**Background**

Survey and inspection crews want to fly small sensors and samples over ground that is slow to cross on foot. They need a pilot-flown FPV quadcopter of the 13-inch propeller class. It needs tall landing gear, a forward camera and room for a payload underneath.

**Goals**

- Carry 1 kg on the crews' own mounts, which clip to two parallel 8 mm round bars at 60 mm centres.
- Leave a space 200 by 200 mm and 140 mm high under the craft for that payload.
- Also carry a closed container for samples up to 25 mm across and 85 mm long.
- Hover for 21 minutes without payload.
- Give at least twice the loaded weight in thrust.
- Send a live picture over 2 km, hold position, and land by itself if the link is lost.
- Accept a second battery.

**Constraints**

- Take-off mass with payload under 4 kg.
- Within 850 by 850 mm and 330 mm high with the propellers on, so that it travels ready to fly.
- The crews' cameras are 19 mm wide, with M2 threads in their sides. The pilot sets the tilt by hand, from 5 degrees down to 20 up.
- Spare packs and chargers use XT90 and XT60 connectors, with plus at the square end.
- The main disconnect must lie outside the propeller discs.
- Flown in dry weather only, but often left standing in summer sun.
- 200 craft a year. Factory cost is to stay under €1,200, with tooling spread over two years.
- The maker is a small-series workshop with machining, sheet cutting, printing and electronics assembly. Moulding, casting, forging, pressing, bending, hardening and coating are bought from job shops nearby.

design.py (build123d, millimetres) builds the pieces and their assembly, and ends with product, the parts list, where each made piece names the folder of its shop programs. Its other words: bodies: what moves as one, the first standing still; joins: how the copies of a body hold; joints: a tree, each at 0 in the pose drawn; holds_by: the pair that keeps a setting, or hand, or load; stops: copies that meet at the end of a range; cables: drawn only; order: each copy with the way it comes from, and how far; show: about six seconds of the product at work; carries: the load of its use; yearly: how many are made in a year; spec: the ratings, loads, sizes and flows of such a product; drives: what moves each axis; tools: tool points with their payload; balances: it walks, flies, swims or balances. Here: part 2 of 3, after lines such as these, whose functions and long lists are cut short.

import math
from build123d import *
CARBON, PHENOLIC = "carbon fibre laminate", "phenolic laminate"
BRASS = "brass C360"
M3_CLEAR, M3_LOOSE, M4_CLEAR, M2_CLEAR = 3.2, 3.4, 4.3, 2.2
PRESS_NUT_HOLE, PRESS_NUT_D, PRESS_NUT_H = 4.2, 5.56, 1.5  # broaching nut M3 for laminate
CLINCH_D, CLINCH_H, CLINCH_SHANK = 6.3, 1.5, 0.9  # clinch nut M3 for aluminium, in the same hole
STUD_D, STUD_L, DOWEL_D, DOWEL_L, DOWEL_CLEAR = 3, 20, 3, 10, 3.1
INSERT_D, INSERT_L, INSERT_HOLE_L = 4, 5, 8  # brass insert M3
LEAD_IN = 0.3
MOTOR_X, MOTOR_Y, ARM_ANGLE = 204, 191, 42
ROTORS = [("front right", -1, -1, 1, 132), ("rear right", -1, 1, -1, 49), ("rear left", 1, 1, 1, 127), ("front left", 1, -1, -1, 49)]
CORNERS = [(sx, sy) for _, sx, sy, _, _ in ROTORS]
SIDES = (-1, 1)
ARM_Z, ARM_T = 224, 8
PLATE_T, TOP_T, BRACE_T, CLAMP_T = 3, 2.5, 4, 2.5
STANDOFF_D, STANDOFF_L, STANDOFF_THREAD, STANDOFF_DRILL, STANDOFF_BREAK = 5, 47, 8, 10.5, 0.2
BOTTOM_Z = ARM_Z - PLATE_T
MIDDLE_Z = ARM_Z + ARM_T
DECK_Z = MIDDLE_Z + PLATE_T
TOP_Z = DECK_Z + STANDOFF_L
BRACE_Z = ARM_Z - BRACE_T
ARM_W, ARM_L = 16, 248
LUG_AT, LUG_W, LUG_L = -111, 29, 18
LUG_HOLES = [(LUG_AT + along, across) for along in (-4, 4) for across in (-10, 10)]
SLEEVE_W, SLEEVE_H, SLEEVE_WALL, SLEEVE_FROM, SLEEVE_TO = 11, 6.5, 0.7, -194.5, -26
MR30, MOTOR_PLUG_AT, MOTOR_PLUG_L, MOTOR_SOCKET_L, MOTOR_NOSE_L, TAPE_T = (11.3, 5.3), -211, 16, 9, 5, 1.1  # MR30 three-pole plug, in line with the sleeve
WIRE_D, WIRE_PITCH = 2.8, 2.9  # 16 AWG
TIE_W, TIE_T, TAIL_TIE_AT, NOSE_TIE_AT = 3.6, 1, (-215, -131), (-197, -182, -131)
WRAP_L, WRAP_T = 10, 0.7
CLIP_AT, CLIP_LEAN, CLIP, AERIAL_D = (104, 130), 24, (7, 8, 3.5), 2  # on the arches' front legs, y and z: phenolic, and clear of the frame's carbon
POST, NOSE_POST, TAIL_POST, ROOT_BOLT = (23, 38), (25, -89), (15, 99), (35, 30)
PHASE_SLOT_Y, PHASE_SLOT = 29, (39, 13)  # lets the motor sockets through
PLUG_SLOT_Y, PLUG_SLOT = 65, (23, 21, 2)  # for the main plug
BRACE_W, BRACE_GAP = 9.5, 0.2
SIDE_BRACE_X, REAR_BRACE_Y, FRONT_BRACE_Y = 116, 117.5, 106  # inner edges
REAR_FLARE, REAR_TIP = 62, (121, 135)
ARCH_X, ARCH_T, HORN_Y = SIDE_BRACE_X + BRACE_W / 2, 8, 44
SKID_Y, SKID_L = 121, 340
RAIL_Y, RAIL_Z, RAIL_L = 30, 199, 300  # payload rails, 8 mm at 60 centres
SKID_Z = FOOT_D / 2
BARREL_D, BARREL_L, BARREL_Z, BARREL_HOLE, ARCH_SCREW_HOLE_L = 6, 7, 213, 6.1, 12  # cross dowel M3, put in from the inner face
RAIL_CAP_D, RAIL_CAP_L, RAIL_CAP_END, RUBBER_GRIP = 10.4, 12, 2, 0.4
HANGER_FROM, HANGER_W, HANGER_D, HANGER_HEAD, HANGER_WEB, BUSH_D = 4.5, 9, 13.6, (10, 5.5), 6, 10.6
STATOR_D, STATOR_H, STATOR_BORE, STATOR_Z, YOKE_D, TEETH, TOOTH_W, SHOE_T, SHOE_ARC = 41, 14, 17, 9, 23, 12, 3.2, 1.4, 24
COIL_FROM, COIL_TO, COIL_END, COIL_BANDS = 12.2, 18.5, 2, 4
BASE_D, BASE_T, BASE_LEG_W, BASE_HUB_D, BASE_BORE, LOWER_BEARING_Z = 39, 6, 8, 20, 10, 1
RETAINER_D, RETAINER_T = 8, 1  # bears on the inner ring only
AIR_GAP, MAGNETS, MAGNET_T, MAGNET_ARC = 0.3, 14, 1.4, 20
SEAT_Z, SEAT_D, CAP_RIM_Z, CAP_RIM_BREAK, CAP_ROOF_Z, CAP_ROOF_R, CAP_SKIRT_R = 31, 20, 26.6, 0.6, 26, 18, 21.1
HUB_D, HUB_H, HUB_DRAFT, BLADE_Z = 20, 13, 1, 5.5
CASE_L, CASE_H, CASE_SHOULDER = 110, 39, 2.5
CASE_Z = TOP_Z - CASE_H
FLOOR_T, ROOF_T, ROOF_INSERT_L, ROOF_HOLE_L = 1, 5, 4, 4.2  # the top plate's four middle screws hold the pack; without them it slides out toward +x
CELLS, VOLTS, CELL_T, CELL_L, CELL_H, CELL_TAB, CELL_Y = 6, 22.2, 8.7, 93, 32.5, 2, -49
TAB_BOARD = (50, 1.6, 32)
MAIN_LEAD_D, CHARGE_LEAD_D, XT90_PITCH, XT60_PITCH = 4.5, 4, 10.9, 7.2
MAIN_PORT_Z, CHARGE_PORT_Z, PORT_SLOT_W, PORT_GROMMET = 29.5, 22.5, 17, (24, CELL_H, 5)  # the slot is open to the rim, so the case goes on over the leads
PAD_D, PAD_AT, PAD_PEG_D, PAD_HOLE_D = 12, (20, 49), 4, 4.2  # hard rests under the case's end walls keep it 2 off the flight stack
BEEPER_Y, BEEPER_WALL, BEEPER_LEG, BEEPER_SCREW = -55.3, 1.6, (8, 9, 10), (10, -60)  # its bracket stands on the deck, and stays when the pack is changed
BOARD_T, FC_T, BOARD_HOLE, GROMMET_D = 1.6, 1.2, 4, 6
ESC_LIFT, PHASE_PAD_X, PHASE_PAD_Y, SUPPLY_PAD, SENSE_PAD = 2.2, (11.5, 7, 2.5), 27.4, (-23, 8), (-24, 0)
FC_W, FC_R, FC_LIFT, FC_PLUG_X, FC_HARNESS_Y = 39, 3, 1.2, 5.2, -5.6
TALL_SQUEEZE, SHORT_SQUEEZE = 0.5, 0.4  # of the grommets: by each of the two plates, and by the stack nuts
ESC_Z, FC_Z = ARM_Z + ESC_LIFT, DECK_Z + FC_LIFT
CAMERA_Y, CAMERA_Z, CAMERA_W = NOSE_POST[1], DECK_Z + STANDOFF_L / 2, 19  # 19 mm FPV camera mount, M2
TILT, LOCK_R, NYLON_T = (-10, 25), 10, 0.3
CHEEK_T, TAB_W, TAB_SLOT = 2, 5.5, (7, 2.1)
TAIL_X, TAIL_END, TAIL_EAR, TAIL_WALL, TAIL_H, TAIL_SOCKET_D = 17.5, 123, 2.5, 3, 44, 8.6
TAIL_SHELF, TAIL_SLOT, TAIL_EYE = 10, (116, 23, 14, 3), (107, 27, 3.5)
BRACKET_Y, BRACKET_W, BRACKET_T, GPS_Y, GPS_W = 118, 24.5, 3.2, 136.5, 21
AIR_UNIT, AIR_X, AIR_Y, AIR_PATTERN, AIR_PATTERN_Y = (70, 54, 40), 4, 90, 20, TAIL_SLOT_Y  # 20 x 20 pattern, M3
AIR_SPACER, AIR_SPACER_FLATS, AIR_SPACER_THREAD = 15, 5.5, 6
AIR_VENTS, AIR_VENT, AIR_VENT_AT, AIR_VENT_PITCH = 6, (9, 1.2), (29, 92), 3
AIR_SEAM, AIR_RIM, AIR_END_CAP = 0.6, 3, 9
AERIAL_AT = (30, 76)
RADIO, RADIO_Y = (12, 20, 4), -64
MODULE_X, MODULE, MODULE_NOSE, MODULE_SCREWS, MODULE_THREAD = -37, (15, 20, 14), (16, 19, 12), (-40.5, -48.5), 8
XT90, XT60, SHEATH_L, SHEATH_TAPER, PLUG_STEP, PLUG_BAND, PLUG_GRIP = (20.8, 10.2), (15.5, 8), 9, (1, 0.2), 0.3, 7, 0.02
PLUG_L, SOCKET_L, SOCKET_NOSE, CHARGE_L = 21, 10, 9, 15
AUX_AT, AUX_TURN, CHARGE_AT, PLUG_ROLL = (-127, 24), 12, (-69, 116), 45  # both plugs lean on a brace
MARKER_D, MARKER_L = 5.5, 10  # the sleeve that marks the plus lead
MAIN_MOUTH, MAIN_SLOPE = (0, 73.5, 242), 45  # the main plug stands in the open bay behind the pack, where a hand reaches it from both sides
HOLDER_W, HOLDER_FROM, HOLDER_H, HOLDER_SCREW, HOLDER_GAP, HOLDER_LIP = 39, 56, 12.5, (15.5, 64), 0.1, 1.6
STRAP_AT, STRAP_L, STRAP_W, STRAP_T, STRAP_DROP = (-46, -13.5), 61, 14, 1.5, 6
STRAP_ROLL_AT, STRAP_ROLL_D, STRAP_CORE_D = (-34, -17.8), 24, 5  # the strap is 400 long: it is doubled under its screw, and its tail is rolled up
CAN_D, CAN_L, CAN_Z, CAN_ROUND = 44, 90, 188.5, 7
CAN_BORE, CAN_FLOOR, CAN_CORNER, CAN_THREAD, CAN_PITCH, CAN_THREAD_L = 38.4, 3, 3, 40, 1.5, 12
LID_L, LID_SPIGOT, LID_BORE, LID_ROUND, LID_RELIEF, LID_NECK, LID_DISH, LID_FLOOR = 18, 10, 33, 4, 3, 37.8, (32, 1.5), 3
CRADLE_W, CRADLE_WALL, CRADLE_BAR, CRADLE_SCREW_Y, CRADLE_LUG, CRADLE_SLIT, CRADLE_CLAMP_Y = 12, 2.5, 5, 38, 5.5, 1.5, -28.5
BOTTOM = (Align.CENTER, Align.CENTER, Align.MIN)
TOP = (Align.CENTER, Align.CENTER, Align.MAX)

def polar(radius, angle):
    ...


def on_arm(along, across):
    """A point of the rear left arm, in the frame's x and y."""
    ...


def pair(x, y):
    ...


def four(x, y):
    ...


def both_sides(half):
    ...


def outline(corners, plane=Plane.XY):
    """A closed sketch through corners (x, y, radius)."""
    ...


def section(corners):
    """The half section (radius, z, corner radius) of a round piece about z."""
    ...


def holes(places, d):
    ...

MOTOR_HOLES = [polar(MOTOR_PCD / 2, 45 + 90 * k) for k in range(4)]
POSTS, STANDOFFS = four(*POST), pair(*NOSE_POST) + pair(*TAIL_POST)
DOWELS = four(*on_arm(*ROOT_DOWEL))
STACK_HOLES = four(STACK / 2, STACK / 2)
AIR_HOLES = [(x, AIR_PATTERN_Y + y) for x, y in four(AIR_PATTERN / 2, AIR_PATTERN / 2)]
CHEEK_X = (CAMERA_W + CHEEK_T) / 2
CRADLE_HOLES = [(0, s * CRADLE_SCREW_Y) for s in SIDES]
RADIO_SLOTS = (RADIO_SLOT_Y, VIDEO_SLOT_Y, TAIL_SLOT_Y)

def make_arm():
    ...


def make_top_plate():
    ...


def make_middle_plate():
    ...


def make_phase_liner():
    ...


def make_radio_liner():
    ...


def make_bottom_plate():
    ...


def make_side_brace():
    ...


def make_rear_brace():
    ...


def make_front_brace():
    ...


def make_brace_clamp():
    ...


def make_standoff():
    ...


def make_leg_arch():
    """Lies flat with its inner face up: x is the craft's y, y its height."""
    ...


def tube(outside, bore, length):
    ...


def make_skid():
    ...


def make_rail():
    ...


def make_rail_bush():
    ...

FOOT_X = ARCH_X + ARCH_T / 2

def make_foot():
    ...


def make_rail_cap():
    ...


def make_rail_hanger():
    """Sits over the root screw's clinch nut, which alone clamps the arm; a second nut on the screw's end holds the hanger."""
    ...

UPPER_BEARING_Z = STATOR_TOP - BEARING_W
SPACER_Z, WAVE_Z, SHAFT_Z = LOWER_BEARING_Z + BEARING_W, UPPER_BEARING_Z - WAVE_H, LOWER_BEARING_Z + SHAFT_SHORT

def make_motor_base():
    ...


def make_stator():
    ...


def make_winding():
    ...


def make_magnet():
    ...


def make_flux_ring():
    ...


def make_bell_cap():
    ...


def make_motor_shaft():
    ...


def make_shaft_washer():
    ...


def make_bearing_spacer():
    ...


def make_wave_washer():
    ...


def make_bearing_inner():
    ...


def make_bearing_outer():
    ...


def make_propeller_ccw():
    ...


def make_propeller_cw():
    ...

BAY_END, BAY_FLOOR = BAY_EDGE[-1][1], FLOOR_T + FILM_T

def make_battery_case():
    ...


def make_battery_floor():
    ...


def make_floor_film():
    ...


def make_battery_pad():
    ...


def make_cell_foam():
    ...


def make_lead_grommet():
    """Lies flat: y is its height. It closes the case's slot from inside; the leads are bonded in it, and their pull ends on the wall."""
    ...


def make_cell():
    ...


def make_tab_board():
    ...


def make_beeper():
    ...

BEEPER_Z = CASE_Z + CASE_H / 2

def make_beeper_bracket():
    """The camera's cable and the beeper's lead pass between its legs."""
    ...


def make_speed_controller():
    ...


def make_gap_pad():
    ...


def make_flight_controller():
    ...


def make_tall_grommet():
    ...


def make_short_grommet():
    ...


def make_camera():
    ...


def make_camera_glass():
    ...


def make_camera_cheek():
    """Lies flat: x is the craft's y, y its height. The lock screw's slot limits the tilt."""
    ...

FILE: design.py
# ================================================================ tail
def make_tail_mount():
    """Slides over the rear standoffs."""
    inner = TAIL_X - TAIL_WALL
    with BuildPart() as mount:
        with BuildSketch():
            with Locations((0, TAIL_POST[1])):
                Rectangle(2 * TAIL_X, TAIL_END - TAIL_POST[1], align=(Align.CENTER, Align.MIN))
                Rectangle(2 * inner, TAIL_END - TAIL_POST[1] - TAIL_WALL, align=(Align.CENTER, Align.MIN), mode=Mode.SUBTRACT)
            with Locations(*pair(TAIL_X - TAIL_WALL / 2, TAIL_END)):
                SlotOverall(2 * TAIL_EAR, TAIL_WALL, rotation=90)
        extrude(amount=TAIL_H)
        shelf = TAIL_END - TAIL_SHELF
        extrude(outline([(TAIL_END, TAIL_H, 0), (shelf, TAIL_H, 0), (shelf, TAIL_H - 7, 0), (TAIL_END, TAIL_H - 7 - TAIL_SHELF * 1.1, 0)], Plane.YZ), BRACKET_W / 2, both=True)
        extrude(holes(pair(*TAIL_POST), TAIL_SOCKET_D), STANDOFF_L)
        extrude(holes(pair(*TAIL_POST), STANDOFF_D + 0.5), STANDOFF_L, mode=Mode.SUBTRACT)
        for s in SIDES:
            with BuildSketch(Plane.YZ.offset(s * TAIL_X)):
                with Locations(TAIL_SLOT[:2]):
                    SlotOverall(*TAIL_SLOT[2:], rotation=90)
                with Locations(TAIL_EYE[:2]):
                    Circle(TAIL_EYE[2] / 2)
            extrude(amount=-s * TAIL_WALL, mode=Mode.SUBTRACT)
        with Locations((0, BRACKET_Y, TAIL_H)):
            Hole(INSERT_D / 2, INSERT_HOLE_L)
        with Locations(Plane((0, TAIL_END, 20), z_dir=(0, 1, 0))):  # way for the satellite receiver's cable
            Hole(3, TAIL_WALL)
    return mount.part


def make_receiver_bracket():
    tray = GPS_Y - BRACKET_Y
    with BuildPart() as bracket:
        with BuildSketch():
            with Locations((0, 0.5)):
                RectangleRounded(BRACKET_W, TAIL_SHELF, 1)
            with Locations((0, tray)):
                RectangleRounded(GPS_W + 1, GPS_W, 1.5)
            with Locations(*pair(6.5, tray / 2)):
                Rectangle(4, tray)
            Circle(M3_CLEAR / 2, mode=Mode.SUBTRACT)
        extrude(amount=BRACKET_T)
        with Locations(*pair(GPS_W / 2 + 1, tray)):  # ears that locate the receiver
            Box(1.6, 10, BRACKET_T + 2.4, align=BOTTOM)
    return bracket.part


def make_satellite_receiver():
    with BuildPart() as board:
        Box(GPS_W, GPS_W, 3, align=BOTTOM)
        fillet(board.edges().filter_by(Axis.Z), 1.5)
    return board.part


def make_patch_aerial():
    with BuildPart() as patch:
        with Locations((0, 0, 3)):
            Box(GPS_W - 3, GPS_W - 3, 3, align=BOTTOM)
        fillet(patch.edges().filter_by(Axis.Z), 1.5)
    return patch.part


def make_compass():
    with BuildPart() as compass:
        Box(16, 16, 13, align=TOP)
        fillet(compass.edges().filter_by(Axis.Z), 3)
        fillet(compass.faces().sort_by(Axis.Z)[0].edges(), 1)
    return compass.part


AIR_THREADS = [(x - AIR_X, y - AIR_Y) for x, y in AIR_HOLES]


def make_air_unit():
    with BuildPart() as box:
        Box(*AIR_UNIT, align=TOP)
        fillet(box.edges().filter_by(Axis.Z), 3)
        chamfer(box.edges().group_by(Axis.Z)[0] + box.edges().group_by(Axis.Z)[-1], 1)
        with Locations((0, AIR_UNIT[1] / 2, -16)):  # the lid over its sockets
            Box(40, 4, 20)
        with BuildSketch():  # the seam round its top cover, and the vents in that
            RectangleRounded(AIR_UNIT[0] - 2 * AIR_RIM, AIR_UNIT[1] - 2 * AIR_RIM, 2)
            offset(amount=-AIR_SEAM, mode=Mode.SUBTRACT)
            with Locations((AIR_VENT_AT[0] - AIR_X, AIR_VENT_AT[1] - AIR_Y)):
                with GridLocations(0, AIR_VENT_PITCH, 1, AIR_VENTS):
                    SlotOverall(*AIR_VENT)
        extrude(amount=-AIR_SEAM, mode=Mode.SUBTRACT)
        with Locations(*[(x, AIR_UNIT[1] / 2 - AIR_END_CAP, -AIR_UNIT[2] / 2) for x, _ in pair(AIR_UNIT[0] / 2, 0)]):  # the seam of its end cap
            Box(2 * AIR_SEAM, AIR_SEAM, AIR_UNIT[2], mode=Mode.SUBTRACT)
        with Locations(*AIR_THREADS):
            Hole(3 / 2, 8)
        with Locations((AERIAL_AT[0] - AIR_X, AERIAL_AT[1] - AIR_Y)):
            Hole(3, 4)
    return box.part


def make_aerial_socket():
    with BuildPart() as socket:
        Cylinder(3, 4, align=TOP)
        with BuildSketch():
            RegularPolygon(4, 6, major_radius=False)
        extrude(amount=5)
        Cylinder(2.6, 9, align=BOTTOM)
    return socket.part


def make_air_spacer():
    with BuildPart() as spacer:
        with BuildSketch():
            RegularPolygon(AIR_SPACER_FLATS / 2, 6, major_radius=False)
        extrude(amount=AIR_SPACER)
        Cylinder(3 / 2, AIR_SPACER_THREAD, align=TOP)
        with Locations((0, 0, AIR_SPACER)):
            Hole(3 / 2, AIR_SPACER_THREAD)
    return spacer.part


def make_radio_receiver():
    with BuildPart() as radio:
        Box(*RADIO, align=TOP)
        fillet(radio.edges().filter_by(Axis.Y), 1)
    return radio.part


def make_aerial_clip():
    with BuildPart() as clip:
        Box(*CLIP, align=TOP)
        fillet(clip.edges().filter_by(Axis.X).group_by(Axis.Z)[0], 2)
        with Locations((0, 0, -AERIAL_D / 2 - 0.6)):
            Cylinder(AERIAL_D / 2, CLIP[0], rotation=(0, 90, 0), mode=Mode.SUBTRACT)
    return clip.part


# ================================================================ power module, plugs and wiring
def make_power_module():
    with BuildPart() as module:
        with Locations((-MODULE[0] + 1, 0, MODULE[2] / 2)):
            Box(MODULE_NOSE[0] + 1, *MODULE_NOSE[1:], align=(Align.MAX, Align.CENTER, Align.CENTER))
        fillet(module.edges().filter_by(Axis.Z).group_by(Axis.X)[0], 5)
        fillet(module.faces().sort_by(Axis.Z)[-1].edges(), 0.9)
        Box(*MODULE, align=(Align.MAX, Align.CENTER, Align.MIN))
        with Locations((-MODULE[0] - 4.5, 0, MODULE[2] - 1)):  # grip ribs
            with GridLocations(2.4, 0, 3, 1):
                Box(1.2, 9, 1.2)
        with Locations(*[Plane((x - MODULE_X, 0, 0), z_dir=(0, 0, -1)) for x in MODULE_SCREWS]):
            Hole(3 / 2, MODULE_THREAD)
    return module.part


def plug_corners(size, grow):
    """The keyed section of an XT plug: plus is at the square end, toward -x, and minus at the chamfered end."""
    w, t = size[0] / 2 + grow, size[1] / 2 + grow
    return [(w - t / 2, -t), (w, -t / 2), (w, t / 2), (w - t / 2, t), (-w, t), (-w, -t)]


def plug_section(size, y, grow=0):
    """A plug points along +y, from the end of its sheath."""
    return outline([(*corner, 0.6) for corner in plug_corners(size, grow)], Plane.XZ.offset(-y))


def sheath(size):
    with BuildPart() as cover:
        loft([plug_section(size, 0, -SHEATH_TAPER[0]), plug_section(size, SHEATH_L, -SHEATH_TAPER[1])])
    return cover.part


def make_xt90_sheath():
    return sheath(XT90)


def make_charge_sheath():
    return sheath(XT60)


def make_xt90_socket():
    with BuildPart() as socket:
        extrude(plug_section(XT90, SHEATH_L), SOCKET_L, dir=(0, 1, 0))
        extrude(plug_section(XT90, SHEATH_L + SOCKET_L, -1), SOCKET_NOSE, dir=(0, 1, 0))
    return socket.part


def make_xt90_plug():
    with BuildPart() as plug:
        extrude(plug_section(XT90, SHEATH_L), PLUG_L, dir=(0, 1, 0))
        extrude(plug_section(XT90, SHEATH_L, PLUG_STEP), PLUG_BAND, dir=(0, 1, 0))
        extrude(plug_section(XT90, SHEATH_L + PLUG_L, -1 - PLUG_GRIP), SOCKET_NOSE, dir=(0, -1, 0), mode=Mode.SUBTRACT)
        with Locations(*[(0, SHEATH_L + (PLUG_BAND + PLUG_L) / 2 - 1, s * XT90[1] / 2) for s in SIDES]):  # grip panels
            Box(XT90_PITCH, PLUG_L - PLUG_BAND - 4, 2 * PLUG_STEP, mode=Mode.SUBTRACT)
    return plug.part


def make_charge_plug():
    with BuildPart() as plug:
        extrude(plug_section(XT60, SHEATH_L), CHARGE_L, dir=(0, 1, 0))
        with Locations(*[Plane((s * XT60_PITCH / 2, SHEATH_L + CHARGE_L, 0), z_dir=(0, 1, 0)) for s in SIDES]):
            Hole(1.8, 7)
    return plug.part


def make_plus_marker():
    return tube(MARKER_D, MAIN_LEAD_D, MARKER_L)


def plug_tie(size, edges, axis_z, bar_from, bar_to):
    """Drawn over the upper edges of a plug's sheath and round the brace that it leans on; x runs from the plug's axis across the brace."""
    c, s = polar(1, PLUG_ROLL)
    over = [(x * c + z * s, z * c - x * s, 0.6) for x, z in plug_corners(size, -sum(SHEATH_TAPER) / 2)[-edges:]]
    under = [(bar_from, BRACE_Z - axis_z, 0), (bar_to, BRACE_Z - axis_z, 0), (bar_to, ARM_Z - axis_z, 0)]
    with BuildPart() as tie:
        with BuildSketch(Plane.XZ):
            bundle = add(outline(under + over), mode=Mode.PRIVATE)
            offset(bundle, TIE_T)
            add(bundle, mode=Mode.SUBTRACT)
        extrude(amount=TIE_W / 2, both=True)
        with Locations(((bar_from + bar_to) / 2, 0, BRACE_Z - axis_z - 0.2)):
            Box(5, 5, 3, align=TOP)
    return tie.part


def on_brace(size, at, turn):
    """The place of a plug that stands on one chamfer on a brace."""
    c, s = polar(1, PLUG_ROLL)
    return Pos(*at, ARM_Z + ((size[0] - size[1] / 2) * s + size[1] * c) / 2) * Rot(0, 0, turn) * Rot(0, PLUG_ROLL, 0)


AUX, CHARGE = on_brace((XT90[0] + 2 * PLUG_STEP, XT90[1] + 2 * PLUG_STEP), AUX_AT, AUX_TURN), on_brace(XT60, CHARGE_AT, 90)
AUX_TIE, CHARGE_TIE = ((place * Pos(0, SHEATH_L / 2)).position for place in (AUX, CHARGE))
MAIN_PLUG = Pos(MAIN_MOUTH) * Rot(MAIN_SLOPE, 0, 0) * Pos(0, -SHEATH_L - PLUG_L)
PACK_SOCKET = Pos(MAIN_MOUTH) * Rot(MAIN_SLOPE + 180, 0, 0) * Pos(0, -SHEATH_L - SOCKET_L)


def make_aux_tie():
    outer = -SIDE_BRACE_X - BRACE_W - AUX_TIE.X
    return plug_tie(XT90, 3, AUX_TIE.Z, outer, outer + BRACE_W)


def make_charge_tie():
    flare = (-CHARGE_TIE.X + TIE_W / 2 - REAR_FLARE) * (REAR_TIP[1] - REAR_BRACE_Y - BRACE_W) / (REAR_TIP[0] - REAR_FLARE)
    return plug_tie(XT60, 2, CHARGE_TIE.Z, REAR_BRACE_Y - CHARGE_TIE.Y, REAR_BRACE_Y + BRACE_W + flare - CHARGE_TIE.Y)


def make_plug_holder():
    """The main plug is bonded in it, flush with its sloping face. It stands on the deck."""
    run = math.tan(math.radians(MAIN_SLOPE))
    toe = MAIN_MOUTH[1] + (MAIN_MOUTH[2] - DECK_Z) * run
    pockets = [(Pos(0, 0, -DECK_Z) * MAIN_PLUG * plug_section(XT90, SHEATH_L, grow + HOLDER_GAP), length) for grow, length in ((0, PLUG_L), (PLUG_STEP, PLUG_BAND))]
    with BuildPart() as holder:
        extrude(outline([(HOLDER_FROM, 0, 0), (toe, 0, 0), (toe - HOLDER_H * run, HOLDER_H, 1), (HOLDER_FROM, HOLDER_H, 2)], Plane.YZ), HOLDER_W / 2, both=True)
        for pocket, length in pockets:
            extrude(pocket, length + HOLDER_GAP, dir=(0, *polar(1, MAIN_SLOPE)), mode=Mode.SUBTRACT)
        with Locations((0, PLUG_SLOT_Y + PLUG_SLOT[1] / 2)):  # blunts the pocket's lower lip
            Box(XT90[0] + 2 * (PLUG_STEP + HOLDER_GAP), PLUG_SLOT[1] / 2, HOLDER_LIP, align=(Align.CENTER, Align.MAX, Align.MIN), mode=Mode.SUBTRACT)
        extrude(holes(pair(*HOLDER_SCREW), INSERT_D), INSERT_HOLE_L, mode=Mode.SUBTRACT)
    return holder.part


def mr30_section(grow=0):
    """Keyed by one square corner. The pair lies along x, and meets at the origin."""
    w, t = MR30[0] / 2 + grow, MR30[1] / 2 + grow
    return outline([(w, -t, 0.6), (w, t, t - 0.05), (-w, t, t - 0.05), (-w, -t, t - 0.05)], Plane.YZ)


def make_motor_plug():
    with BuildPart() as plug:
        extrude(mr30_section(), MOTOR_PLUG_L, dir=(1, 0, 0))
        extrude(mr30_section(-0.7 - PLUG_GRIP), MOTOR_NOSE_L, dir=(1, 0, 0), mode=Mode.SUBTRACT)
    return plug.part


def make_motor_socket():
    with BuildPart() as socket:
        extrude(mr30_section(), MOTOR_SOCKET_L, dir=(-1, 0, 0))
        extrude(mr30_section(-0.7), MOTOR_NOSE_L, dir=(1, 0, 0))
    return socket.part


def make_plug_tape():
    with BuildPart() as tape:
        Box(MOTOR_PLUG_L, MR30[0] - 1, TAPE_T, align=(Align.MIN, Align.CENTER, Align.MIN))
    return tape.part


def make_wire_sleeve():
    with BuildPart() as sleeve:
        with BuildSketch(Plane((SLEEVE_FROM, 0, ARM_T + SLEEVE_H / 2), (0, 1, 0), (1, 0, 0))):
            SlotOverall(SLEEVE_W, SLEEVE_H)
            SlotOverall(SLEEVE_W - 2 * SLEEVE_WALL, SLEEVE_H - 2 * SLEEVE_WALL, mode=Mode.SUBTRACT)
        extrude(amount=SLEEVE_TO - SLEEVE_FROM)
    return sleeve.part


def band(thick):
    """The section of a band drawn round an arm and its sleeve."""
    half, crown = ARM_W / 2, ARM_T + SLEEVE_H
    with BuildSketch(Plane.YZ) as loop:
        bundle = add(outline(both_sides([(half, 0, 0), (half, ARM_T, 0), (SLEEVE_W / 2 - 0.8, crown, SLEEVE_H / 2)])), mode=Mode.PRIVATE)
        offset(bundle, thick)
        add(bundle, mode=Mode.SUBTRACT)
    return loop.sketch


def make_cable_tie():
    with BuildPart() as tie:
        extrude(band(TIE_T), TIE_W / 2, both=True)
        with Locations((0, ARM_W / 2 + 0.2, ARM_T / 2 + 1)):
            Box(5, 3, 5, align=(Align.CENTER, Align.MIN, Align.CENTER))
    return tie.part


def make_arm_wrap():
    with BuildPart() as wrap:
        extrude(band(WRAP_T), WRAP_L / 2, both=True)
    return wrap.part


# ================================================================ payload fittings
def make_payload_strap():
    run = [(6, 0), (-12, 0), (-STRAP_L + 8, -STRAP_DROP), (-STRAP_L, -STRAP_DROP)]
    tail = [(6, -STRAP_T), (-12, -STRAP_T), (STRAP_ROLL_AT[0], STRAP_ROLL_AT[1] + STRAP_ROLL_D / 2)]
    with BuildPart() as strap:
        with BuildSketch(Plane.XZ):
            for layer in (run, tail):
                add(outline([(x, z, 0) for x, z in layer] + [(x, z - STRAP_T, 0) for x, z in reversed(layer)]))
            with Locations(STRAP_ROLL_AT):
                Circle(STRAP_ROLL_D / 2)
                Circle(STRAP_CORE_D / 2, mode=Mode.SUBTRACT)
        extrude(amount=STRAP_W / 2, both=True)
        with BuildSketch(Plane((-STRAP_L - 3.5, 0, -STRAP_DROP - STRAP_T - 0.5))):  # its buckle
            RectangleRounded(10, STRAP_W + 7, 4)
            RectangleRounded(5, STRAP_W + 1, 1.5, mode=Mode.SUBTRACT)
        extrude(amount=STRAP_T + 1)
        Hole(M3_CLEAR / 2)
    return strap.part


def make_canister():
    r = CAN_D / 2
    with BuildPart() as can:
        revolve(section([(0, 0), (r, 0, CAN_ROUND), (r, CAN_L), (CAN_THREAD / 2, CAN_L), (CAN_THREAD / 2, CAN_L - CAN_THREAD_L), (CAN_BORE / 2, CAN_L - CAN_THREAD_L),
                         (CAN_BORE / 2, CAN_FLOOR + CAN_CORNER), (CAN_BORE / 2 - CAN_CORNER, CAN_FLOOR), (0, CAN_FLOOR)]), Axis.Z)
    return can.part


def make_canister_lid():
    r, thread, dish_r, dish_z = CAN_D / 2, CAN_THREAD / 2, LID_DISH[0] / 2, LID_L - LID_DISH[1]
    with BuildPart() as lid:
        revolve(section([(LID_BORE / 2, -LID_SPIGOT), (thread - 1, -LID_SPIGOT), (thread, -LID_SPIGOT + 1), (thread, -LID_RELIEF), (LID_NECK / 2, -LID_RELIEF), (LID_NECK / 2, 0), (r, 0),
                         (r, LID_L, LID_ROUND), (dish_r, LID_L), (dish_r - 2, dish_z), (0, dish_z), (0, dish_z - LID_FLOOR), (LID_BORE / 2, dish_z - LID_FLOOR)]), Axis.Z)
    return lid.part


def make_cradle():
    """A slit ring under the bottom plate; its origin is on the canister's axis."""
    top, r = BOTTOM_Z - CAN_Z, CAN_D / 2
    with BuildPart() as cradle:
        with BuildSketch(Plane.YZ):
            Circle(r + CRADLE_WALL)
            with Locations((0, top)):
                Rectangle(2 * CRADLE_SCREW_Y + 8, CRADLE_BAR, align=(Align.CENTER, Align.MAX))
                Rectangle(r, top - r / 2, align=(Align.CENTER, Align.MAX))
            with Locations((CRADLE_CLAMP_Y - 4.5, 0)):
                Rectangle(r, 2 * CRADLE_LUG + CRADLE_SLIT, align=(Align.MIN, Align.CENTER))
                Rectangle(r, CRADLE_SLIT, align=(Align.MIN, Align.CENTER), mode=Mode.SUBTRACT)
            Circle(r, mode=Mode.SUBTRACT)
        extrude(amount=CRADLE_W / 2, both=True)
        with Locations(*[(x, y, top) for x, y in CRADLE_HOLES], (0, CRADLE_CLAMP_Y, -CRADLE_SLIT / 2)):
            Cylinder(M3_LOOSE / 2, CRADLE_LUG, align=TOP, mode=Mode.SUBTRACT)
        with Locations((0, CRADLE_CLAMP_Y, CRADLE_SLIT / 2)):
            Cylinder(INSERT_D / 2, CRADLE_LUG, align=BOTTOM, mode=Mode.SUBTRACT)
    return cradle.part


# ================================================================ standard parts
def screw(d, length, head, key, socket_top):
    """head: the half section of the head, from the shank outward and up."""
    tip = 0.12 * d
    with BuildPart() as piece:
        revolve(section([(0, -length), (d / 2 - tip, -length), (d / 2, -length + tip), *head, (0, socket_top)]), Axis.Z)
        with BuildSketch(Plane.XY.offset(socket_top)):
            RegularPolygon(key / 2, 6, major_radius=False)
        extrude(amount=-0.35 * d, mode=Mode.SUBTRACT)
    return piece.part


def button_screw(d, length):
    r, high = 0.95 * d, 0.55 * d
    return screw(d, length, [(d / 2, 0), (r, 0), (r, 0.15 * high), (0.62 * r, high, 0.5 * d)], {3: 2, 4: 2.5}[d], high)


def make_root_screw():
    return screw(3, 25, [(1.5, -1.86), (3.36, 0)], 2, 0)


def make_camera_screw():
    return screw(2, 6, [(1, 0), (1.9, 0), (1.9, 2, 0.2)], 1.5, 2)


def nut(d, flats, high, collar=0):
    with BuildPart() as piece:
        with BuildSketch():
            RegularPolygon(flats / 2, 6, major_radius=False)
        extrude(amount=high)
        revolve(section([(0, 0), (flats / 2, 0), (0.6 * flats, 0.06 * flats), (0.6 * flats, high - 0.06 * flats), (flats / 2, high), (0, high)]), Axis.Z, mode=Mode.INTERSECT)
        if collar:
            revolve(section([(0, high), (0.47 * flats, high), (0.47 * flats, high + collar, 0.8), (0, high + collar)]), Axis.Z)
        Hole(d / 2)
    return piece.part


def washer(bore, outside, thick):
    with BuildPart() as piece:
        Cylinder(outside / 2, thick, align=BOTTOM)
        Hole(bore / 2)
    return piece.part


def make_press_nut():
    with BuildPart() as piece:
        Cylinder(PRESS_NUT_D / 2, PRESS_NUT_H, align=BOTTOM)
        Cylinder(PRESS_NUT_HOLE / 2 + 0.02, PRESS_NUT_H, align=TOP)  # its knurl is 4.7 across, and cuts its own splines
        Hole(3 / 2)
    return piece.part


def make_clinch_nut():
    with BuildPart() as piece:
        Cylinder(CLINCH_D / 2, CLINCH_H, align=BOTTOM)
        Cylinder(PRESS_NUT_HOLE / 2, CLINCH_SHANK, align=TOP)
        Hole(3 / 2)
    return piece.part


def pin(d, length):
    with BuildPart() as piece:
        Cylinder(d / 2, length, align=BOTTOM)
        chamfer(piece.edges().sort_by(Axis.Z)[-1], LEAD_IN)
    return piece.part


def make_cross_dowel():
    """Its origin is on its thread, which runs along y."""
    with BuildPart() as piece:
        with Locations((0, 0, ARCH_T / 2)):
            Cylinder(BARREL_D / 2, BARREL_L, align=TOP)
            Box(0.8, BARREL_D, 1, align=TOP, mode=Mode.SUBTRACT)
        Cylinder(3 / 2, BARREL_D, rotation=(90, 0, 0), mode=Mode.SUBTRACT)
    return piece.part


def threaded_insert(length):
    with BuildPart() as piece:
        Cylinder(INSERT_D / 2, length, align=TOP)
        Hole(3 / 2)
    return piece.part


# ================================================================ places
DOWN = Rot(180, 0, 0)
ARMS = [Location((sx * MOTOR_X, sy * MOTOR_Y, ARM_Z), (0, 0, sy * (ARM_ANGLE if sx > 0 else 180 - ARM_ANGLE))) for sx, sy in CORNERS]
NOSE_ARMS = [place for place, (_, sy) in zip(ARMS, CORNERS) if sy < 0]
MOTORS = [place * Pos(0, 0, ARM_T) for place in ARMS]
BELLS = [Location((sx * MOTOR_X, sy * MOTOR_Y, MIDDLE_Z), (0, 0, angle)) for _, sx, sy, _, angle in ROTORS]
BEARING_LEVELS = (LOWER_BEARING_Z, UPPER_BEARING_Z)
CAMERA = Pos(0, CAMERA_Y, CAMERA_Z)
CAMERA_BOLTS = [CAMERA * Pos(s * (CHEEK_X + CHEEK_T / 2), y) * Rot(0, 90 * s, 0) for s in SIDES for y in (0, LOCK_R)]
UPRIGHT = Location(Plane.YZ)
ARCHES = [Pos(s * ARCH_X, 0) * Rot(0, 0, 90 + 90 * s) * UPRIGHT * Pos(0, 0, -ARCH_T / 2) for s in SIDES]
MOTOR_PLUG_Z = ARM_T + TAPE_T + MR30[1] / 2
AIR_Z = MIDDLE_Z - AIR_SPACER
BRACKET_Z = DECK_Z + TAIL_H
GPS = Pos(0, GPS_Y, BRACKET_Z + BRACKET_T)
LID_X = (CAN_L - LID_L) / 2
BAY_Z, TAB_BOARD_Y = CASE_Z + BAY_FLOOR, CELL_Y + CELL_L + CELL_TAB

if __name__ == "__main__":
    arm, side_brace, clamp, standoff, arch, cheek = make_arm(), make_side_brace(), make_brace_clamp(), make_standoff(), make_leg_arch(), make_camera_cheek()
    skid, rail, foot, rail_cap, hanger, bush = make_skid(), make_rail(), make_foot(), make_rail_cap(), make_rail_hanger(), make_rail_bush()
    base, stator, winding, magnet, ring, cap, shaft = make_motor_base(), make_stator(), make_winding(), make_magnet(), make_flux_ring(), make_bell_cap(), make_motor_shaft()
    inner, outer, ccw, cw = make_bearing_inner(), make_bearing_outer(), make_propeller_ccw(), make_propeller_cw()
    sleeve, tie, wrap, cell, pad, spacer = make_wire_sleeve(), make_cable_tie(), make_arm_wrap(), make_cell(), make_battery_pad(), make_air_spacer()
    tall_grommet, short_grommet, press_nut, clinch_nut, cross_dowel = make_tall_grommet(), make_short_grommet(), make_press_nut(), make_clinch_nut(), make_cross_dowel()
    insert, roof_insert, stud, dowel = threaded_insert(INSERT_L), threaded_insert(ROOF_INSERT_L), pin(STUD_D, STUD_L), pin(DOWEL_D, DOWEL_L)
    m3 = {length: button_screw(3, length) for length in (6, 8, 10, 12, 14, 16)}
    motor_screw, root_screw, camera_screw = button_screw(4, 14), make_root_screw(), make_camera_screw()
    prop_nut, stack_nut, prop_washer, shaft_washer, nylon_washer = nut(5, 8, 4.7, 1.5), nut(3, 5.5, 2.4), washer(5.3, 10, 1), make_shaft_washer(), washer(2.2, 5, NYLON_T)
    lock_nut, bearing_spacer, wave_washer, cell_foam, aerial_clip = nut(3, 5.5, 2.4, 1.6), make_bearing_spacer(), make_wave_washer(), make_cell_foam(), make_aerial_clip()
    phase_liner, radio_liner, xt90_plug, xt90_sheath = make_phase_liner(), make_radio_liner(), make_xt90_plug(), make_xt90_sheath()
    motor_plug, motor_socket, plug_tape = make_motor_plug(), make_motor_socket(), make_plug_tape()
    assembly = Compound(children=[
        Pos(0, 0, BOTTOM_Z) * make_bottom_plate(),  # Bottom plate-1
        Pos(0, 0, MIDDLE_Z) * make_middle_plate(),  # Middle plate-1
        *[Pos(0, s * PHASE_SLOT_Y, MIDDLE_Z) * phase_liner for s in SIDES],  # Phase liner
        *[Pos(0, y, MIDDLE_Z) * radio_liner for y in RADIO_SLOTS],  # Radio liner
        Pos(0, 0, TOP_Z) * make_top_plate(),  # Top plate-1
        *[(place if sx == sy else place * Pos(0, 0, ARM_T) * DOWN) * arm for place, (sx, sy) in zip(ARMS, CORNERS)],  # Arm
        *[Pos(0, 0, BRACE_Z) * Rot(0, 0, -90 * s) * side_brace for s in SIDES],  # Side brace
        Pos(0, 0, BRACE_Z) * make_rear_brace(),  # Rear brace-1
        Pos(0, 0, BRACE_Z) * Rot(0, 0, 180) * make_front_brace(),  # Front brace-1
        *[place * Pos(LUG_AT, 0, -BRACE_T - CLAMP_T) * clamp for place in ARMS],  # Brace clamp
        *[place * Pos(*hole, -BRACE_T - CLAMP_T) * DOWN * m3[16] for place in ARMS for hole in LUG_HOLES],  # Brace screw
        *[place * Pos(*hole, ARM_T) * press_nut for place in ARMS for hole in LUG_HOLES],  # Press nut
        *[Pos(*hole, BOTTOM_Z) * DOWN * clinch_nut for hole in four(*ROOT_BOLT)],  # Clinch nut
        *[Pos(*hole, ARM_Z) * clinch_nut for hole in CRADLE_HOLES + [STRAP_AT]],  # Clinch nut
        *[Pos(*hole, BOTTOM_Z) * stud for hole in POSTS + STACK_HOLES],  # Stud
        *[Pos(*hole, BOTTOM_Z) * dowel for hole in DOWELS],  # Arm dowel
        *[Pos(*hole, DECK_Z) * lock_nut for hole in POSTS],  # Post nut
        *[Pos(*hole, DECK_Z) * standoff for hole in STANDOFFS],  # Standoff
        *[Pos(*hole, TOP_Z + TOP_T) * m3[8] for hole in STANDOFFS],  # Top screw
        *[Pos(*hole, MIDDLE_Z) * DOWN * m3[8] for hole in STANDOFFS + pair(*HOLDER_SCREW) + pair(*BEEPER_SCREW)],  # Deck screw
        *[Pos(*hole, DECK_Z) * root_screw for hole in four(*ROOT_BOLT)],  # Root screw
        *[place * base for place in MOTORS],  # Motor base
        *[place * stator for place in MOTORS],  # Stator
        *[place * winding for place in MOTORS],  # Winding
        *[place * Pos(0, 0, z) * outer for place in MOTORS for z in BEARING_LEVELS],  # Bearing outer ring
        *[place * Pos(0, 0, z) * inner for place in BELLS for z in BEARING_LEVELS],  # Bearing inner ring

        *[place * Pos(0, 0, WAVE_Z) * wave_washer for place in MOTORS],  # Wave washer
        *[place * Pos(0, 0, SPACER_Z) * bearing_spacer for place in BELLS],  # Bearing spacer
        *[place * shaft for place in BELLS],  # Motor shaft
        *[place * cap for place in BELLS],  # Bell cap
        *[place * ring for place in BELLS],  # Flux ring
        *[place * Location((0, 0, STATOR_Z), (0, 0, 360 * k / MAGNETS)) * magnet for place in BELLS for k in range(MAGNETS)],  # Magnet
        *[place * Pos(0, 0, LOWER_BEARING_Z) * DOWN * shaft_washer for place in BELLS],  # Shaft washer
        *[place * Pos(0, 0, LOWER_BEARING_Z - RETAINER_T) * DOWN * m3[6] for place in BELLS],  # Shaft screw
        *[place * Pos(0, 0, SEAT_Z) * ccw for place in BELLS[0::2]],  # Propeller CCW
        *[place * Pos(0, 0, SEAT_Z) * cw for place in BELLS[1::2]],  # Propeller CW
        *[place * Pos(0, 0, SEAT_Z + HUB_H) * prop_washer for place in BELLS],  # Propeller washer
        *[place * Pos(0, 0, SEAT_Z + HUB_H + 1) * prop_nut for place in BELLS],  # Propeller nut
        *[place * Pos(*hole) * DOWN * motor_screw for place in ARMS for hole in MOTOR_HOLES],  # Motor screw
        *[place * sleeve for place in ARMS],  # Wire sleeve
        *[place * Pos(MOTOR_PLUG_AT, 0, ARM_T) * plug_tape for place in ARMS],  # Plug tape
        *[place * Pos(MOTOR_PLUG_AT, 0, MOTOR_PLUG_Z) * motor_plug for place in ARMS],  # Motor plug
        *[place * Pos(MOTOR_PLUG_AT, 0, MOTOR_PLUG_Z) * motor_socket for place in ARMS],  # Motor socket
        *[place * Pos(s * CLIP_AT[0], CLIP_AT[1], ARCH_T) * Rot(0, 0, s * (CLIP_LEAN - 90)) * DOWN * aerial_clip for place, s in zip(ARCHES, SIDES)],  # Aerial clip
        *[place * Pos(along, 0) * Rot(0, 0, 0 if sx == sy else 180) * tie for place, (sx, sy) in zip(ARMS, CORNERS) for along in (NOSE_TIE_AT if sy < 0 else TAIL_TIE_AT)],  # Cable tie
        *[place * Pos(sum(NOSE_TIE_AT[:2]) / 2, 0) * wrap for place in NOSE_ARMS],  # Arm wrap
        *[place * arch for place in ARCHES],  # Leg arch
        *[place * Pos(*at, ARCH_T / 2) * cross_dowel for place in ARCHES for at in pair(HORN_Y, BARREL_Z)],  # Cross dowel
        *[Pos(*hole, DECK_Z) * DOWN * insert for hole in pair(*HOLDER_SCREW) + pair(*BEEPER_SCREW)],  # Insert
        Pos(0, BRACKET_Y, BRACKET_Z) * insert,  # Insert-5
        Pos(0, CRADLE_CLAMP_Y, CAN_Z + CRADLE_SLIT / 2 + CRADLE_LUG) * insert,  # Insert-6
        *[Pos(s * ARCH_X, -s * y, ARM_Z) * m3[14] for s in SIDES for y, _ in pair(HORN_Y, 0)],  # Arch screw
        *[Pos(0, s * SKID_Y, SKID_Z) * skid for s in SIDES],  # Skid
        *[Pos(sx * FOOT_X, sy * SKID_Y, SKID_Z) * Rot(0, 90 * sx, 0) * foot for sx, sy in CORNERS],  # Foot
        *[Pos(0, s * RAIL_Y, RAIL_Z) * rail for s in SIDES],  # Rail
        *[Pos(sx * (RAIL_L / 2 + RAIL_CAP_END - RAIL_CAP_L), sy * RAIL_Y, RAIL_Z) * Rot(0, 90 * sx, 0) * rail_cap for sx, sy in CORNERS],  # Rail cap
        *[Pos(sx * ROOT_BOLT[0], sy * ROOT_BOLT[1], BOTTOM_Z) * Rot(0, 0, 90 - 90 * sx) * hanger for sx, sy in CORNERS],  # Rail hanger
        *[Pos(*hole, BOTTOM_Z - HANGER_HEAD[1]) * DOWN * lock_nut for hole in four(*ROOT_BOLT)],  # Hanger nut
        *[Pos(*at, RAIL_Z) * bush for at in four(ROOT_BOLT[0] + HANGER_FROM + HANGER_W / 2, RAIL_Y)],  # Rail bush
        Pos(0, 0, ARM_Z) * make_gap_pad(),  # Gap pad-1
        Pos(0, 0, ESC_Z) * make_speed_controller(),  # Speed controller-1
        Pos(0, 0, FC_Z) * make_flight_controller(),  # Flight controller-1
        *[Pos(*hole, ESC_Z) * tall_grommet for hole in STACK_HOLES],  # Tall grommet
        *[Pos(*hole, FC_Z) * short_grommet for hole in STACK_HOLES],  # Short grommet
        *[Pos(*hole, FC_Z + FC_T + FC_LIFT - SHORT_SQUEEZE) * stack_nut for hole in STACK_HOLES],  # Stack nut
        *[Pos(*at, DECK_Z) * pad for at in four(*PAD_AT)],  # Battery pad
        Pos(0, 0, CASE_Z) * make_battery_case(),  # Battery case-1
        Pos(0, 0, CASE_Z) * make_battery_floor(),  # Battery floor-1
        Pos(0, 0, CASE_Z + FLOOR_T) * make_floor_film(),  # Floor film-1
        *[Pos(*hole, TOP_Z) * roof_insert for hole in POSTS],  # Roof insert
        *[Pos(*hole, TOP_Z + TOP_T) * m3[6] for hole in POSTS],  # Pack screw
        *[Pos((k - (CELLS - 1) / 2) * CELL_T, CELL_Y, BAY_Z) * cell for k in range(CELLS)],  # Cell
        *[Pos(s * CELLS * CELL_T / 2, 0, BAY_Z + CELL_H / 2) * Rot(0, 0, 90 - 90 * s) * UPRIGHT * cell_foam for s in SIDES],  # Cell foam
        Pos(0, TAB_BOARD_Y, BAY_Z) * make_tab_board(),  # Tab board-1
        Pos(0, BAY_END, BAY_Z) * Rot(90, 0, 0) * make_lead_grommet(),  # Lead grommet-1
        Pos(0, 0, DECK_Z) * make_beeper_bracket(),  # Beeper bracket-1
        Pos(0, BEEPER_Y - BEEPER_WALL, BEEPER_Z) * Rot(90, 0, 0) * make_beeper(),  # Beeper-1
        CAMERA * make_camera(),  # Camera-1
        CAMERA * make_camera_glass(),  # Camera glass-1
        *[CAMERA * Pos(s * CHEEK_X - CHEEK_T / 2, 0) * UPRIGHT * cheek for s in SIDES],  # Camera cheek
        *[place * nylon_washer for place in CAMERA_BOLTS],  # Camera washer
        *[place * Pos(0, 0, NYLON_T) * camera_screw for place in CAMERA_BOLTS],  # Camera screw
        Pos(0, 0, DECK_Z) * make_tail_mount(),  # Tail mount-1
        Pos(0, BRACKET_Y, BRACKET_Z) * make_receiver_bracket(),  # Receiver bracket-1
        Pos(0, BRACKET_Y, BRACKET_Z + BRACKET_T) * m3[8],  # Bracket screw-1
        GPS * make_satellite_receiver(),  # Satellite receiver-1
        GPS * make_patch_aerial(),  # Patch aerial-1
        Pos(0, GPS_Y, BRACKET_Z) * make_compass(),  # Compass-1
        Pos(AIR_X, AIR_Y, AIR_Z) * make_air_unit(),  # Air unit-1
        Pos(*AERIAL_AT, AIR_Z) * make_aerial_socket(),  # Aerial socket-1
        *[Pos(*hole, AIR_Z) * spacer for hole in AIR_HOLES],  # Air unit spacer
        *[Pos(*hole, DECK_Z) * m3[8] for hole in AIR_HOLES],  # Air unit screw
        Pos(0, RADIO_Y, MIDDLE_Z) * make_radio_receiver(),  # Radio receiver-1
        Pos(MODULE_X, 0, ARM_Z) * make_power_module(),  # Power module-1
        *[Pos(x, 0, BOTTOM_Z) * DOWN * m3[10] for x in MODULE_SCREWS],  # Module screw
        Pos(0, 0, DECK_Z) * make_plug_holder(),  # Plug holder-1
        MAIN_PLUG * xt90_plug,  # Pack plug-1
        MAIN_PLUG * xt90_sheath,  # Pack plug sheath-1
        PACK_SOCKET * make_xt90_socket(),  # Pack socket-1
        PACK_SOCKET * xt90_sheath,  # Pack socket sheath-1
        AUX * xt90_plug,  # Aux plug-1
        AUX * xt90_sheath,  # Aux sheath-1
        AUX * Pos(-XT90_PITCH / 2, -MARKER_L / 2) * Rot(0, 0, 90) * make_plus_marker(),  # Plus marker-1
        Pos(AUX_TIE) * make_aux_tie(),  # Aux tie-1
        CHARGE * make_charge_sheath(),  # Charge sheath-1
        CHARGE * make_charge_plug(),  # Charge plug-1
        Pos(CHARGE_TIE) * Rot(0, 0, 90) * make_charge_tie(),  # Charge tie-1
        Pos(*STRAP_AT, BOTTOM_Z) * make_payload_strap(),  # Payload strap-1
        Pos(*STRAP_AT, BOTTOM_Z - 2 * STRAP_T) * DOWN * washer(3.2, 7, 0.5),  # Strap washer-1
        Pos(*STRAP_AT, BOTTOM_Z - 2 * STRAP_T - 0.5) * DOWN * m3[10],  # Strap screw-1
        Pos(0, 0, CAN_Z) * make_cradle(),  # Cradle-1
        *[Pos(*hole, BOTTOM_Z - CRADLE_BAR) * DOWN * m3[10] for hole in CRADLE_HOLES],  # Cradle screw
        Pos(0, CRADLE_CLAMP_Y, CAN_Z - CRADLE_SLIT / 2 - CRADLE_LUG) * DOWN * m3[12],  # Clamp screw-1
        Pos(LID_X - CAN_L, 0, CAN_Z) * Rot(0, 90, 0) * make_canister(),  # Canister-1
        Pos(LID_X, 0, CAN_Z) * Rot(0, 90, 0) * make_canister_lid(),  # Canister lid-1
    ])


# ================================================================ product
def copies(name, first, last=None):
    return [f"{name}-{k}" for k in (range(1, first + 1) if last is None else range(first, last + 1))]


def share(name, each, k):
    """The copies that belong to arm k."""
    return copies(name, each * (k - 1) + 1, each * k)


def made(name, material, finish, **more):
    return {name: {"folder": name.lower().replace(" ", "_"), "material": material, "finish": finish, **more}}


def unit(name, sold_as, material, finish, grams, **more):
    return {name: {"bought": sold_as, "material": material, "finish": finish, "grams": grams, **more}}


def standard(sold_as, finish, *names):
    return {name: {"bought": sold_as, "finish": finish} for name in names}


def tapped(d, pitch, start, end, male=False):
    return {"male": male, "d": d, "pitch": pitch, "from": list(start), "to": list(end)}


def put(what, way=None, travel=30, **more):
    return {"put": [what] if isinstance(what, str) else what, **({"from": list(way), "travel": travel} if way else {}), **more}


def group(name, *steps):
    return {"group": name, "steps": list(steps)}


ABOVE, BELOW, FORE, AFT = (0, 0, 1), (0, 0, -1), (0, -1, 0), (0, 1, 0)
PROPELLERS = ["Propeller CCW-1", "Propeller CW-1", "Propeller CCW-2", "Propeller CW-2"]
TIES = [copies("Cable tie", 1, 3), copies("Cable tie", 4, 5), copies("Cable tie", 6, 7), copies("Cable tie", 8, 10)]
WRAPS = [["Arm wrap-1"], [], [], ["Arm wrap-2"]]
FOUR = range(1, 5)


def rotor(k):
    single = ("Motor shaft", "Bell cap", "Flux ring", "Bearing spacer", "Shaft washer", "Shaft screw", "Propeller washer", "Propeller nut")
    return [*(f"{name}-{k}" for name in single), PROPELLERS[k - 1], *share("Magnet", MAGNETS, k), *share("Bearing inner ring", 2, k)]


def arm_joins(k):
    sy = CORNERS[k - 1][1]
    return [[f"Stator-{k}", f"Motor base-{k}", "glue"], [f"Bell cap-{k}", f"Motor shaft-{k}", "press"], [f"Flux ring-{k}", f"Bell cap-{k}", "glue"],
            *([c, f"Flux ring-{k}", "glue"] for c in share("Magnet", MAGNETS, k)),
            [share("Bearing outer ring", 2, k)[0], f"Motor base-{k}", "glue"], [share("Bearing inner ring", 2, k)[1], f"Motor shaft-{k}", "press"],
            *([c, f"Arm-{k}", "press"] for c in share("Press nut", 4, k)),
            *([c, f"{held}-{k}", "tie"] for c in TIES[k - 1] + WRAPS[k - 1] for held in ("Arm", "Wire sleeve") if held == "Arm" or c != TIES[k - 1][0]),
            [f"Wire sleeve-{k}", f"Arm-{k}", "glue"],  # its outer end is bedded in silicone, so that it can't creep into the bell
            [f"Plug tape-{k}", f"Arm-{k}", "glue"], [f"Motor plug-{k}", f"Plug tape-{k}", "glue"], [f"Motor socket-{k}", f"Motor plug-{k}", "press"],
            [f"Rail bush-{k}", f"Rail hanger-{k}", "press"], [f"Rail bush-{k}", f"Rail-{1 + (sy > 0)}", "press"],
            [f"Rail cap-{k}", f"Rail-{1 + (sy > 0)}", "press"], [f"Foot-{k}", f"Skid-{1 + (sy > 0)}", "press"],
            [f"Battery pad-{k}", "Middle plate-1", "glue"], [f"Roof insert-{k}", "Battery case-1", "press"]]


def locked(screws, threads):
    """Screws and nuts that the rotors shake are set in medium thread locker, which a key undoes."""
    return [[screw, thread, "glue"] for screw, thread in zip(screws, threads)]


def arm_steps(k):
    """The upper bearing is pressed on by its inner ring, and the bell is balanced with putty. All else slides, so that no force passes through the balls."""
    lower, upper = zip(share("Bearing outer ring", 2, k), share("Bearing inner ring", 2, k))
    return [group(f"bell {k}", put(f"Bell cap-{k}"), put(f"Motor shaft-{k}", BELOW, 40), put(f"Flux ring-{k}", BELOW), put(share("Magnet", MAGNETS, k), BELOW), put(list(upper), BELOW, 25)),
            group(f"motor {k}", put(f"Motor base-{k}"), put(f"Wave washer-{k}", ABOVE, 10), put([f"Stator-{k}", f"Winding-{k}"], ABOVE, 20),
                  put(f"@bell {k}", ABOVE), put(f"Bearing spacer-{k}", BELOW, 20), put(list(lower), BELOW, 10), put(f"Shaft washer-{k}", BELOW, 10), put(f"Shaft screw-{k}", BELOW, 12)),
            group(f"arm {k}", put(f"Arm-{k}"), put(share("Press nut", 4, k), ABOVE, 5), put(f"@motor {k}", ABOVE, 10), put(share("Motor screw", 4, k), BELOW, 20),
                  put(f"Wire sleeve-{k}", ABOVE, 35), put(f"Plug tape-{k}", ABOVE, 10), put(f"Motor plug-{k}", ABOVE, 10)),
            put(f"@arm {k}", ABOVE)]


def plug_in_steps(k):
    """Each motor's socket comes up through the deck on its three wires."""
    sx, sy = CORNERS[k - 1]
    x, y = polar(-MOTOR_NOSE_L - 0.5, ARM_ANGLE)
    return [put(f"Motor socket-{k}", path=[[sx * x, sy * y, 0], [0, 0, 15]]), *(put(bands, in_place="tied") for bands in (WRAPS[k - 1], TIES[k - 1]) if bands)]


def outward(name, k, travel):
    return put(f"{name}-{k}", (CORNERS[k - 1][0], 0, 0), travel)


def lead(d, finish, *points, first=None, last=None, start_on="frame"):
    """A cable through the points, leaving the first and reaching the last along the ways given."""
    spots = [Vector(p) for p in points]
    legs = [(b - a).normalized() for a, b in zip(spots, spots[1:])]
    spans = [(b - a).length for a, b in zip(spots, spots[1:])]
    ways = [Vector(first or legs[0]), *(a * q + b * p for a, b, p, q in zip(legs, legs[1:], spans, spans[1:])), Vector(last or legs[-1])]
    return {"d": d, "finish": finish, "through": [["frame" if k else start_on, [round(v, 2) for v in p], [round(v, 3) for v in w.normalized()]] for k, (p, w) in enumerate(zip(spots, ways))]}


def phase_leads(sx, sy, k):
    """16 AWG: from the winding under the base's bridge and through the sleeve to the plug, and from the socket over the middle plate down to its pad."""
    lane, in_plug, inward = WIRE_PITCH * (k - 1), ARM_Z + MOTOR_PLUG_Z, polar(-1, ARM_ANGLE)
    motor = [(*on_arm(along, lane), MIDDLE_Z + z) for along, z in ((-11.6, STATOR_Z - COIL_END), (-15, 3), (-19.6, 1.5), (SLEEVE_TO, 2.3), (SLEEVE_TO - 12, 3), (SLEEVE_FROM + 15, 3.3))]
    motor.append((*on_arm(MOTOR_PLUG_AT + MOTOR_PLUG_L, lane), in_plug))
    over_deck = [[(34.1, 32.6, 237.1), (20.3, 27.5, 237.6), (14.2, 27.1, 233.6)], [(32.2, 34.7, 237), (16.1, 30, 236.4), (10.3, 28.6, 233.2)], [(30.5, 36.8, 238.1), (11.8, 31.9, 237.3), (5.9, 29.6, 234.1)]]
    board = [(*on_arm(MOTOR_PLUG_AT - MOTOR_SOCKET_L, lane), in_plug), *over_deck[k], (PHASE_PAD_X[k], PHASE_PAD_Y, ESC_Z + BOARD_T)]
    place = lambda x, y, z: (sx * x, sy * y, z)
    return [lead(WIRE_D, BLACK, *(place(*p) for p in motor), first=place(*inward, -2.5)),
            lead(WIRE_D, BLACK, *(place(*p) for p in board), first=place(*inward, 0), last=place(-1, 0, -4))]


def aerial_lead(s):
    """Screened cable under the front arm; the bare end lies on the phenolic arch, clear of the carbon."""
    face, (out, down) = ARCH_X - ARCH_T / 2 - AERIAL_D / 2 - 0.6, polar(1, CLIP_LEAN - 90)
    under = [(*on_arm(along, 0), z) for along, z in ((-206, 221.6), (-172, 221.6), (-158, 221.2), (-144, 217.2))]
    under += [(103, 98, 207), (109.5, 98.5, 190), (114, 95.5, 168)]
    under += [(face, CLIP_AT[0] + way * out, CLIP_AT[1] + way * down) for way in (-22, -7, 0, 12)]
    return lead(AERIAL_D, BLACK, (s * RADIO[0] / 2, RADIO_Y, MIDDLE_Z - 2), (s * 17, RADIO_Y + 3, 228), (s * 27, -51, 223.5), (s * 36, -46.5, 221.4), *[(s * x, -y, z) for x, y, z in under], first=(s, 0, 0))


def satellite_lead(lane, finish):
    """Three cores in one sleeve, two sleeves side by side: under the deck past the main plug, through the tail mount and up between the bracket's arms."""
    run = [(FC_PLUG_X, FC_W / 2, PLUG_Z), (3.5, 35, 239.5), (2.5, 43, 236), (5, 46.5, 230), (12, 50.5, 226.5), (15, 62, 224.5), (11.5, 75.5, 224.5), (3, 86, 226.5), (0.5, 96.5, 231.5), (0, 104, 246),
           (0, 114, DECK_Z + 18.9), (0, TAIL_END - 1, DECK_Z + 20.6), (0, TAIL_END + 3, DECK_Z + 27), (0, TAIL_END + 1.8, BRACKET_Z - 2), (0, TAIL_END + 1.8, BRACKET_Z + 2.1),
           (0, GPS_Y - GPS_W / 2, BRACKET_Z + BRACKET_T + 1.5)]
    turns = [math.degrees(math.atan2(a[0] - b[0], abs(b[1] - a[1]))) for a, b in zip(run[:1] + run, run[1:] + run[-1:])]
    return lead(1.6, finish, *[Vector(p) + Vector(polar(lane, turn)) for p, turn in zip(run, turns)], first=AFT)


def pack_lead(s, finish):
    """12 AWG, from the tab board through the grommet, in one loop to the pack's socket."""
    x, z = s * XT90_PITCH / 2, CASE_Z + MAIN_PORT_Z
    loop = [(60.8, 273.7), (67.5, 277.4), (77.4, 279.6), (85.9, 276.2), (90.8, 267.8), (90.1, 260.3)]
    return lead(MAIN_LEAD_D, finish, (x, LEAD_Y, z), (x, CASE_L / 2, z), *[(x, *p) for p in loop], at_plug(PACK_SOCKET, x), first=AFT, last=[-v for v in MAIN_WAY])


def at_plug(place, x, y=0):
    return tuple((place * Pos(x, y)).position)


RED, BLACK = "#b8321f rubber", "black rubber"
LEAD_Y, PLUG_Z, CHARGE_Z = TAB_BOARD_Y + TAB_BOARD[1], FC_Z + FC_T + 1.6, CASE_Z + CHARGE_PORT_Z
AUX_WAY, CHARGE_WAY, MAIN_WAY = (*polar(1, 90 + AUX_TURN), 0), (-1, 0, 0), (0, *polar(1, MAIN_SLOPE))
NOSE_X = MODULE_X - MODULE[0] - MODULE_NOSE[0]
MATT, GLOSS, OLIVE, ANODISED = "#3a3b3b plastic", "#1c1d1f plastic", "#48512f plastic", "#1d1d1f anodised aluminium"
STATOR_NAME = "wound stator 4114, 12 slots, 0.2 mm laminations, 550 rpm/V, 6S 26 V 30 A"
PACK_NAME = "6S pack of lithium-ion pouch cells 3.7 V 4.8 Ah, 48 A for good and 96 A peak, with its board (balancer, thermistor, and fuse and protection in the charging lead)"
CAMERA_NAME, GPS_NAME = "4K FPV camera, 19 mm mount, 1.5 W", "GNSS receiver module 5 V 0.3 W with patch aerial"
AIR_NAME, CHARGE_NAME = "digital video air unit 10 V 8 W, 2.5 km", "XT60 socket with sheath, 60 A"
SOCKET_NAME, PLUG_NAME, AUX_NAME = "XT90-S anti-spark socket with sheath, main switch, 90 A", "XT90 plug with sheath, black, 90 A", "XT90 plug with sheath, yellow, 90 A"

product = {
    "name": "13-inch FPV payload quadcopter with landing gear",
    "yearly": 200,
    "pieces": {
        **{k: v for name in ("Middle plate", "Arm", "Side brace", "Rear brace", "Front brace") for k, v in made(name, CARBON, MATT).items()},
        **made("Leg arch", PHENOLIC, MATT), **made("Camera cheek", PHENOLIC, MATT), **made("Top plate", PHENOLIC, "#4b4c4b plastic"),
        **made("Skid", PHENOLIC, GLOSS), **made("Rail", PHENOLIC, GLOSS),
        **made("Bottom plate", "aluminium 6061-T6", ANODISED), **made("Brace clamp", "aluminium 6061-T6", ANODISED), **made("Standoff", "aluminium 6061-T6", ANODISED),
        **made("Motor base", "aluminium 7075-T6", ANODISED), **made("Bell cap", "aluminium 7075-T6", "#37383a anodised aluminium"),
        **made("Flux ring", "mild steel S235", "black paint"), **made("Motor shaft", "stainless steel 420", "stainless steel"), **made("Shaft washer", BRASS, "brass"), **made("Bearing spacer", BRASS, "brass"),
        **made("Propeller CCW", "PA6-GF30", "#3b3c40 plastic"), **made("Propeller CW", "PA6-GF30", "#3b3c40 plastic"),
        **made("Foot", "foam", "#252628 rubber"), **made("Rail cap", "rubber EPDM", BLACK), **made("Rail bush", "rubber EPDM", BLACK), **made("Cell foam", "foam", BLACK),
        **made("Phase liner", "rubber EPDM", BLACK), **made("Radio liner", "rubber EPDM", BLACK), **made("Lead grommet", "rubber EPDM", BLACK), **made("Gap pad", "silicone", "#55565a rubber"),
        **made("Rail hanger", "PETG", GLOSS), **made("Tail mount", "PETG", GLOSS), **made("Receiver bracket", "PETG", "#55565a plastic"), **made("Cradle", "PETG", GLOSS),
        **made("Battery pad", "PETG", GLOSS), **made("Beeper bracket", "PETG", GLOSS), **made("Plug holder", "PETG", GLOSS),
        **made("Battery case", "ASA", OLIVE), **made("Battery floor", "aluminium 6061-T6", "#48512f anodised aluminium"), **made("Floor film", "PET", GLOSS),
        **made("Canister", "acetal (POM)", GLOSS, threads=[tapped(CAN_THREAD, CAN_PITCH, (0, 0, CAN_L), (0, 0, CAN_L - CAN_THREAD_L))]),
        **made("Canister lid", "acetal (POM)", GLOSS, threads=[tapped(CAN_THREAD, CAN_PITCH, (0, 0, -LID_SPIGOT), (0, 0, -LID_RELIEF), male=True)]),
        **made("Speed controller", "FR4", "black"), **made("Flight controller", "FR4", "black"),
        **unit("Stator", STATOR_NAME, "electrical steel", "#3d4a44 paint", 66), **unit("Winding", STATOR_NAME, "copper", "#8c4a2a copper", 42),
        **unit("Magnet", "arc magnet N45SH 14 x 7.5 x 1.4", "neodymium", "nickel", 1.1),
        **standard("BEARING 686", "steel", "Bearing outer ring", "Bearing inner ring"),
        **unit("Wave washer", "wave spring washer for bearing 624, 12.6 x 10 x 0.2, 15 N", "spring steel", "blackened steel", 0.07, flexible=True),
        **unit("Cell", PACK_NAME, "lithium cell", "aluminium", 62), **unit("Tab board", PACK_NAME, "FR4", "green plastic", 12),
        **unit("Beeper", "lost-model beeper 5 V 0.2 W", "ABS", GLOSS, 6),
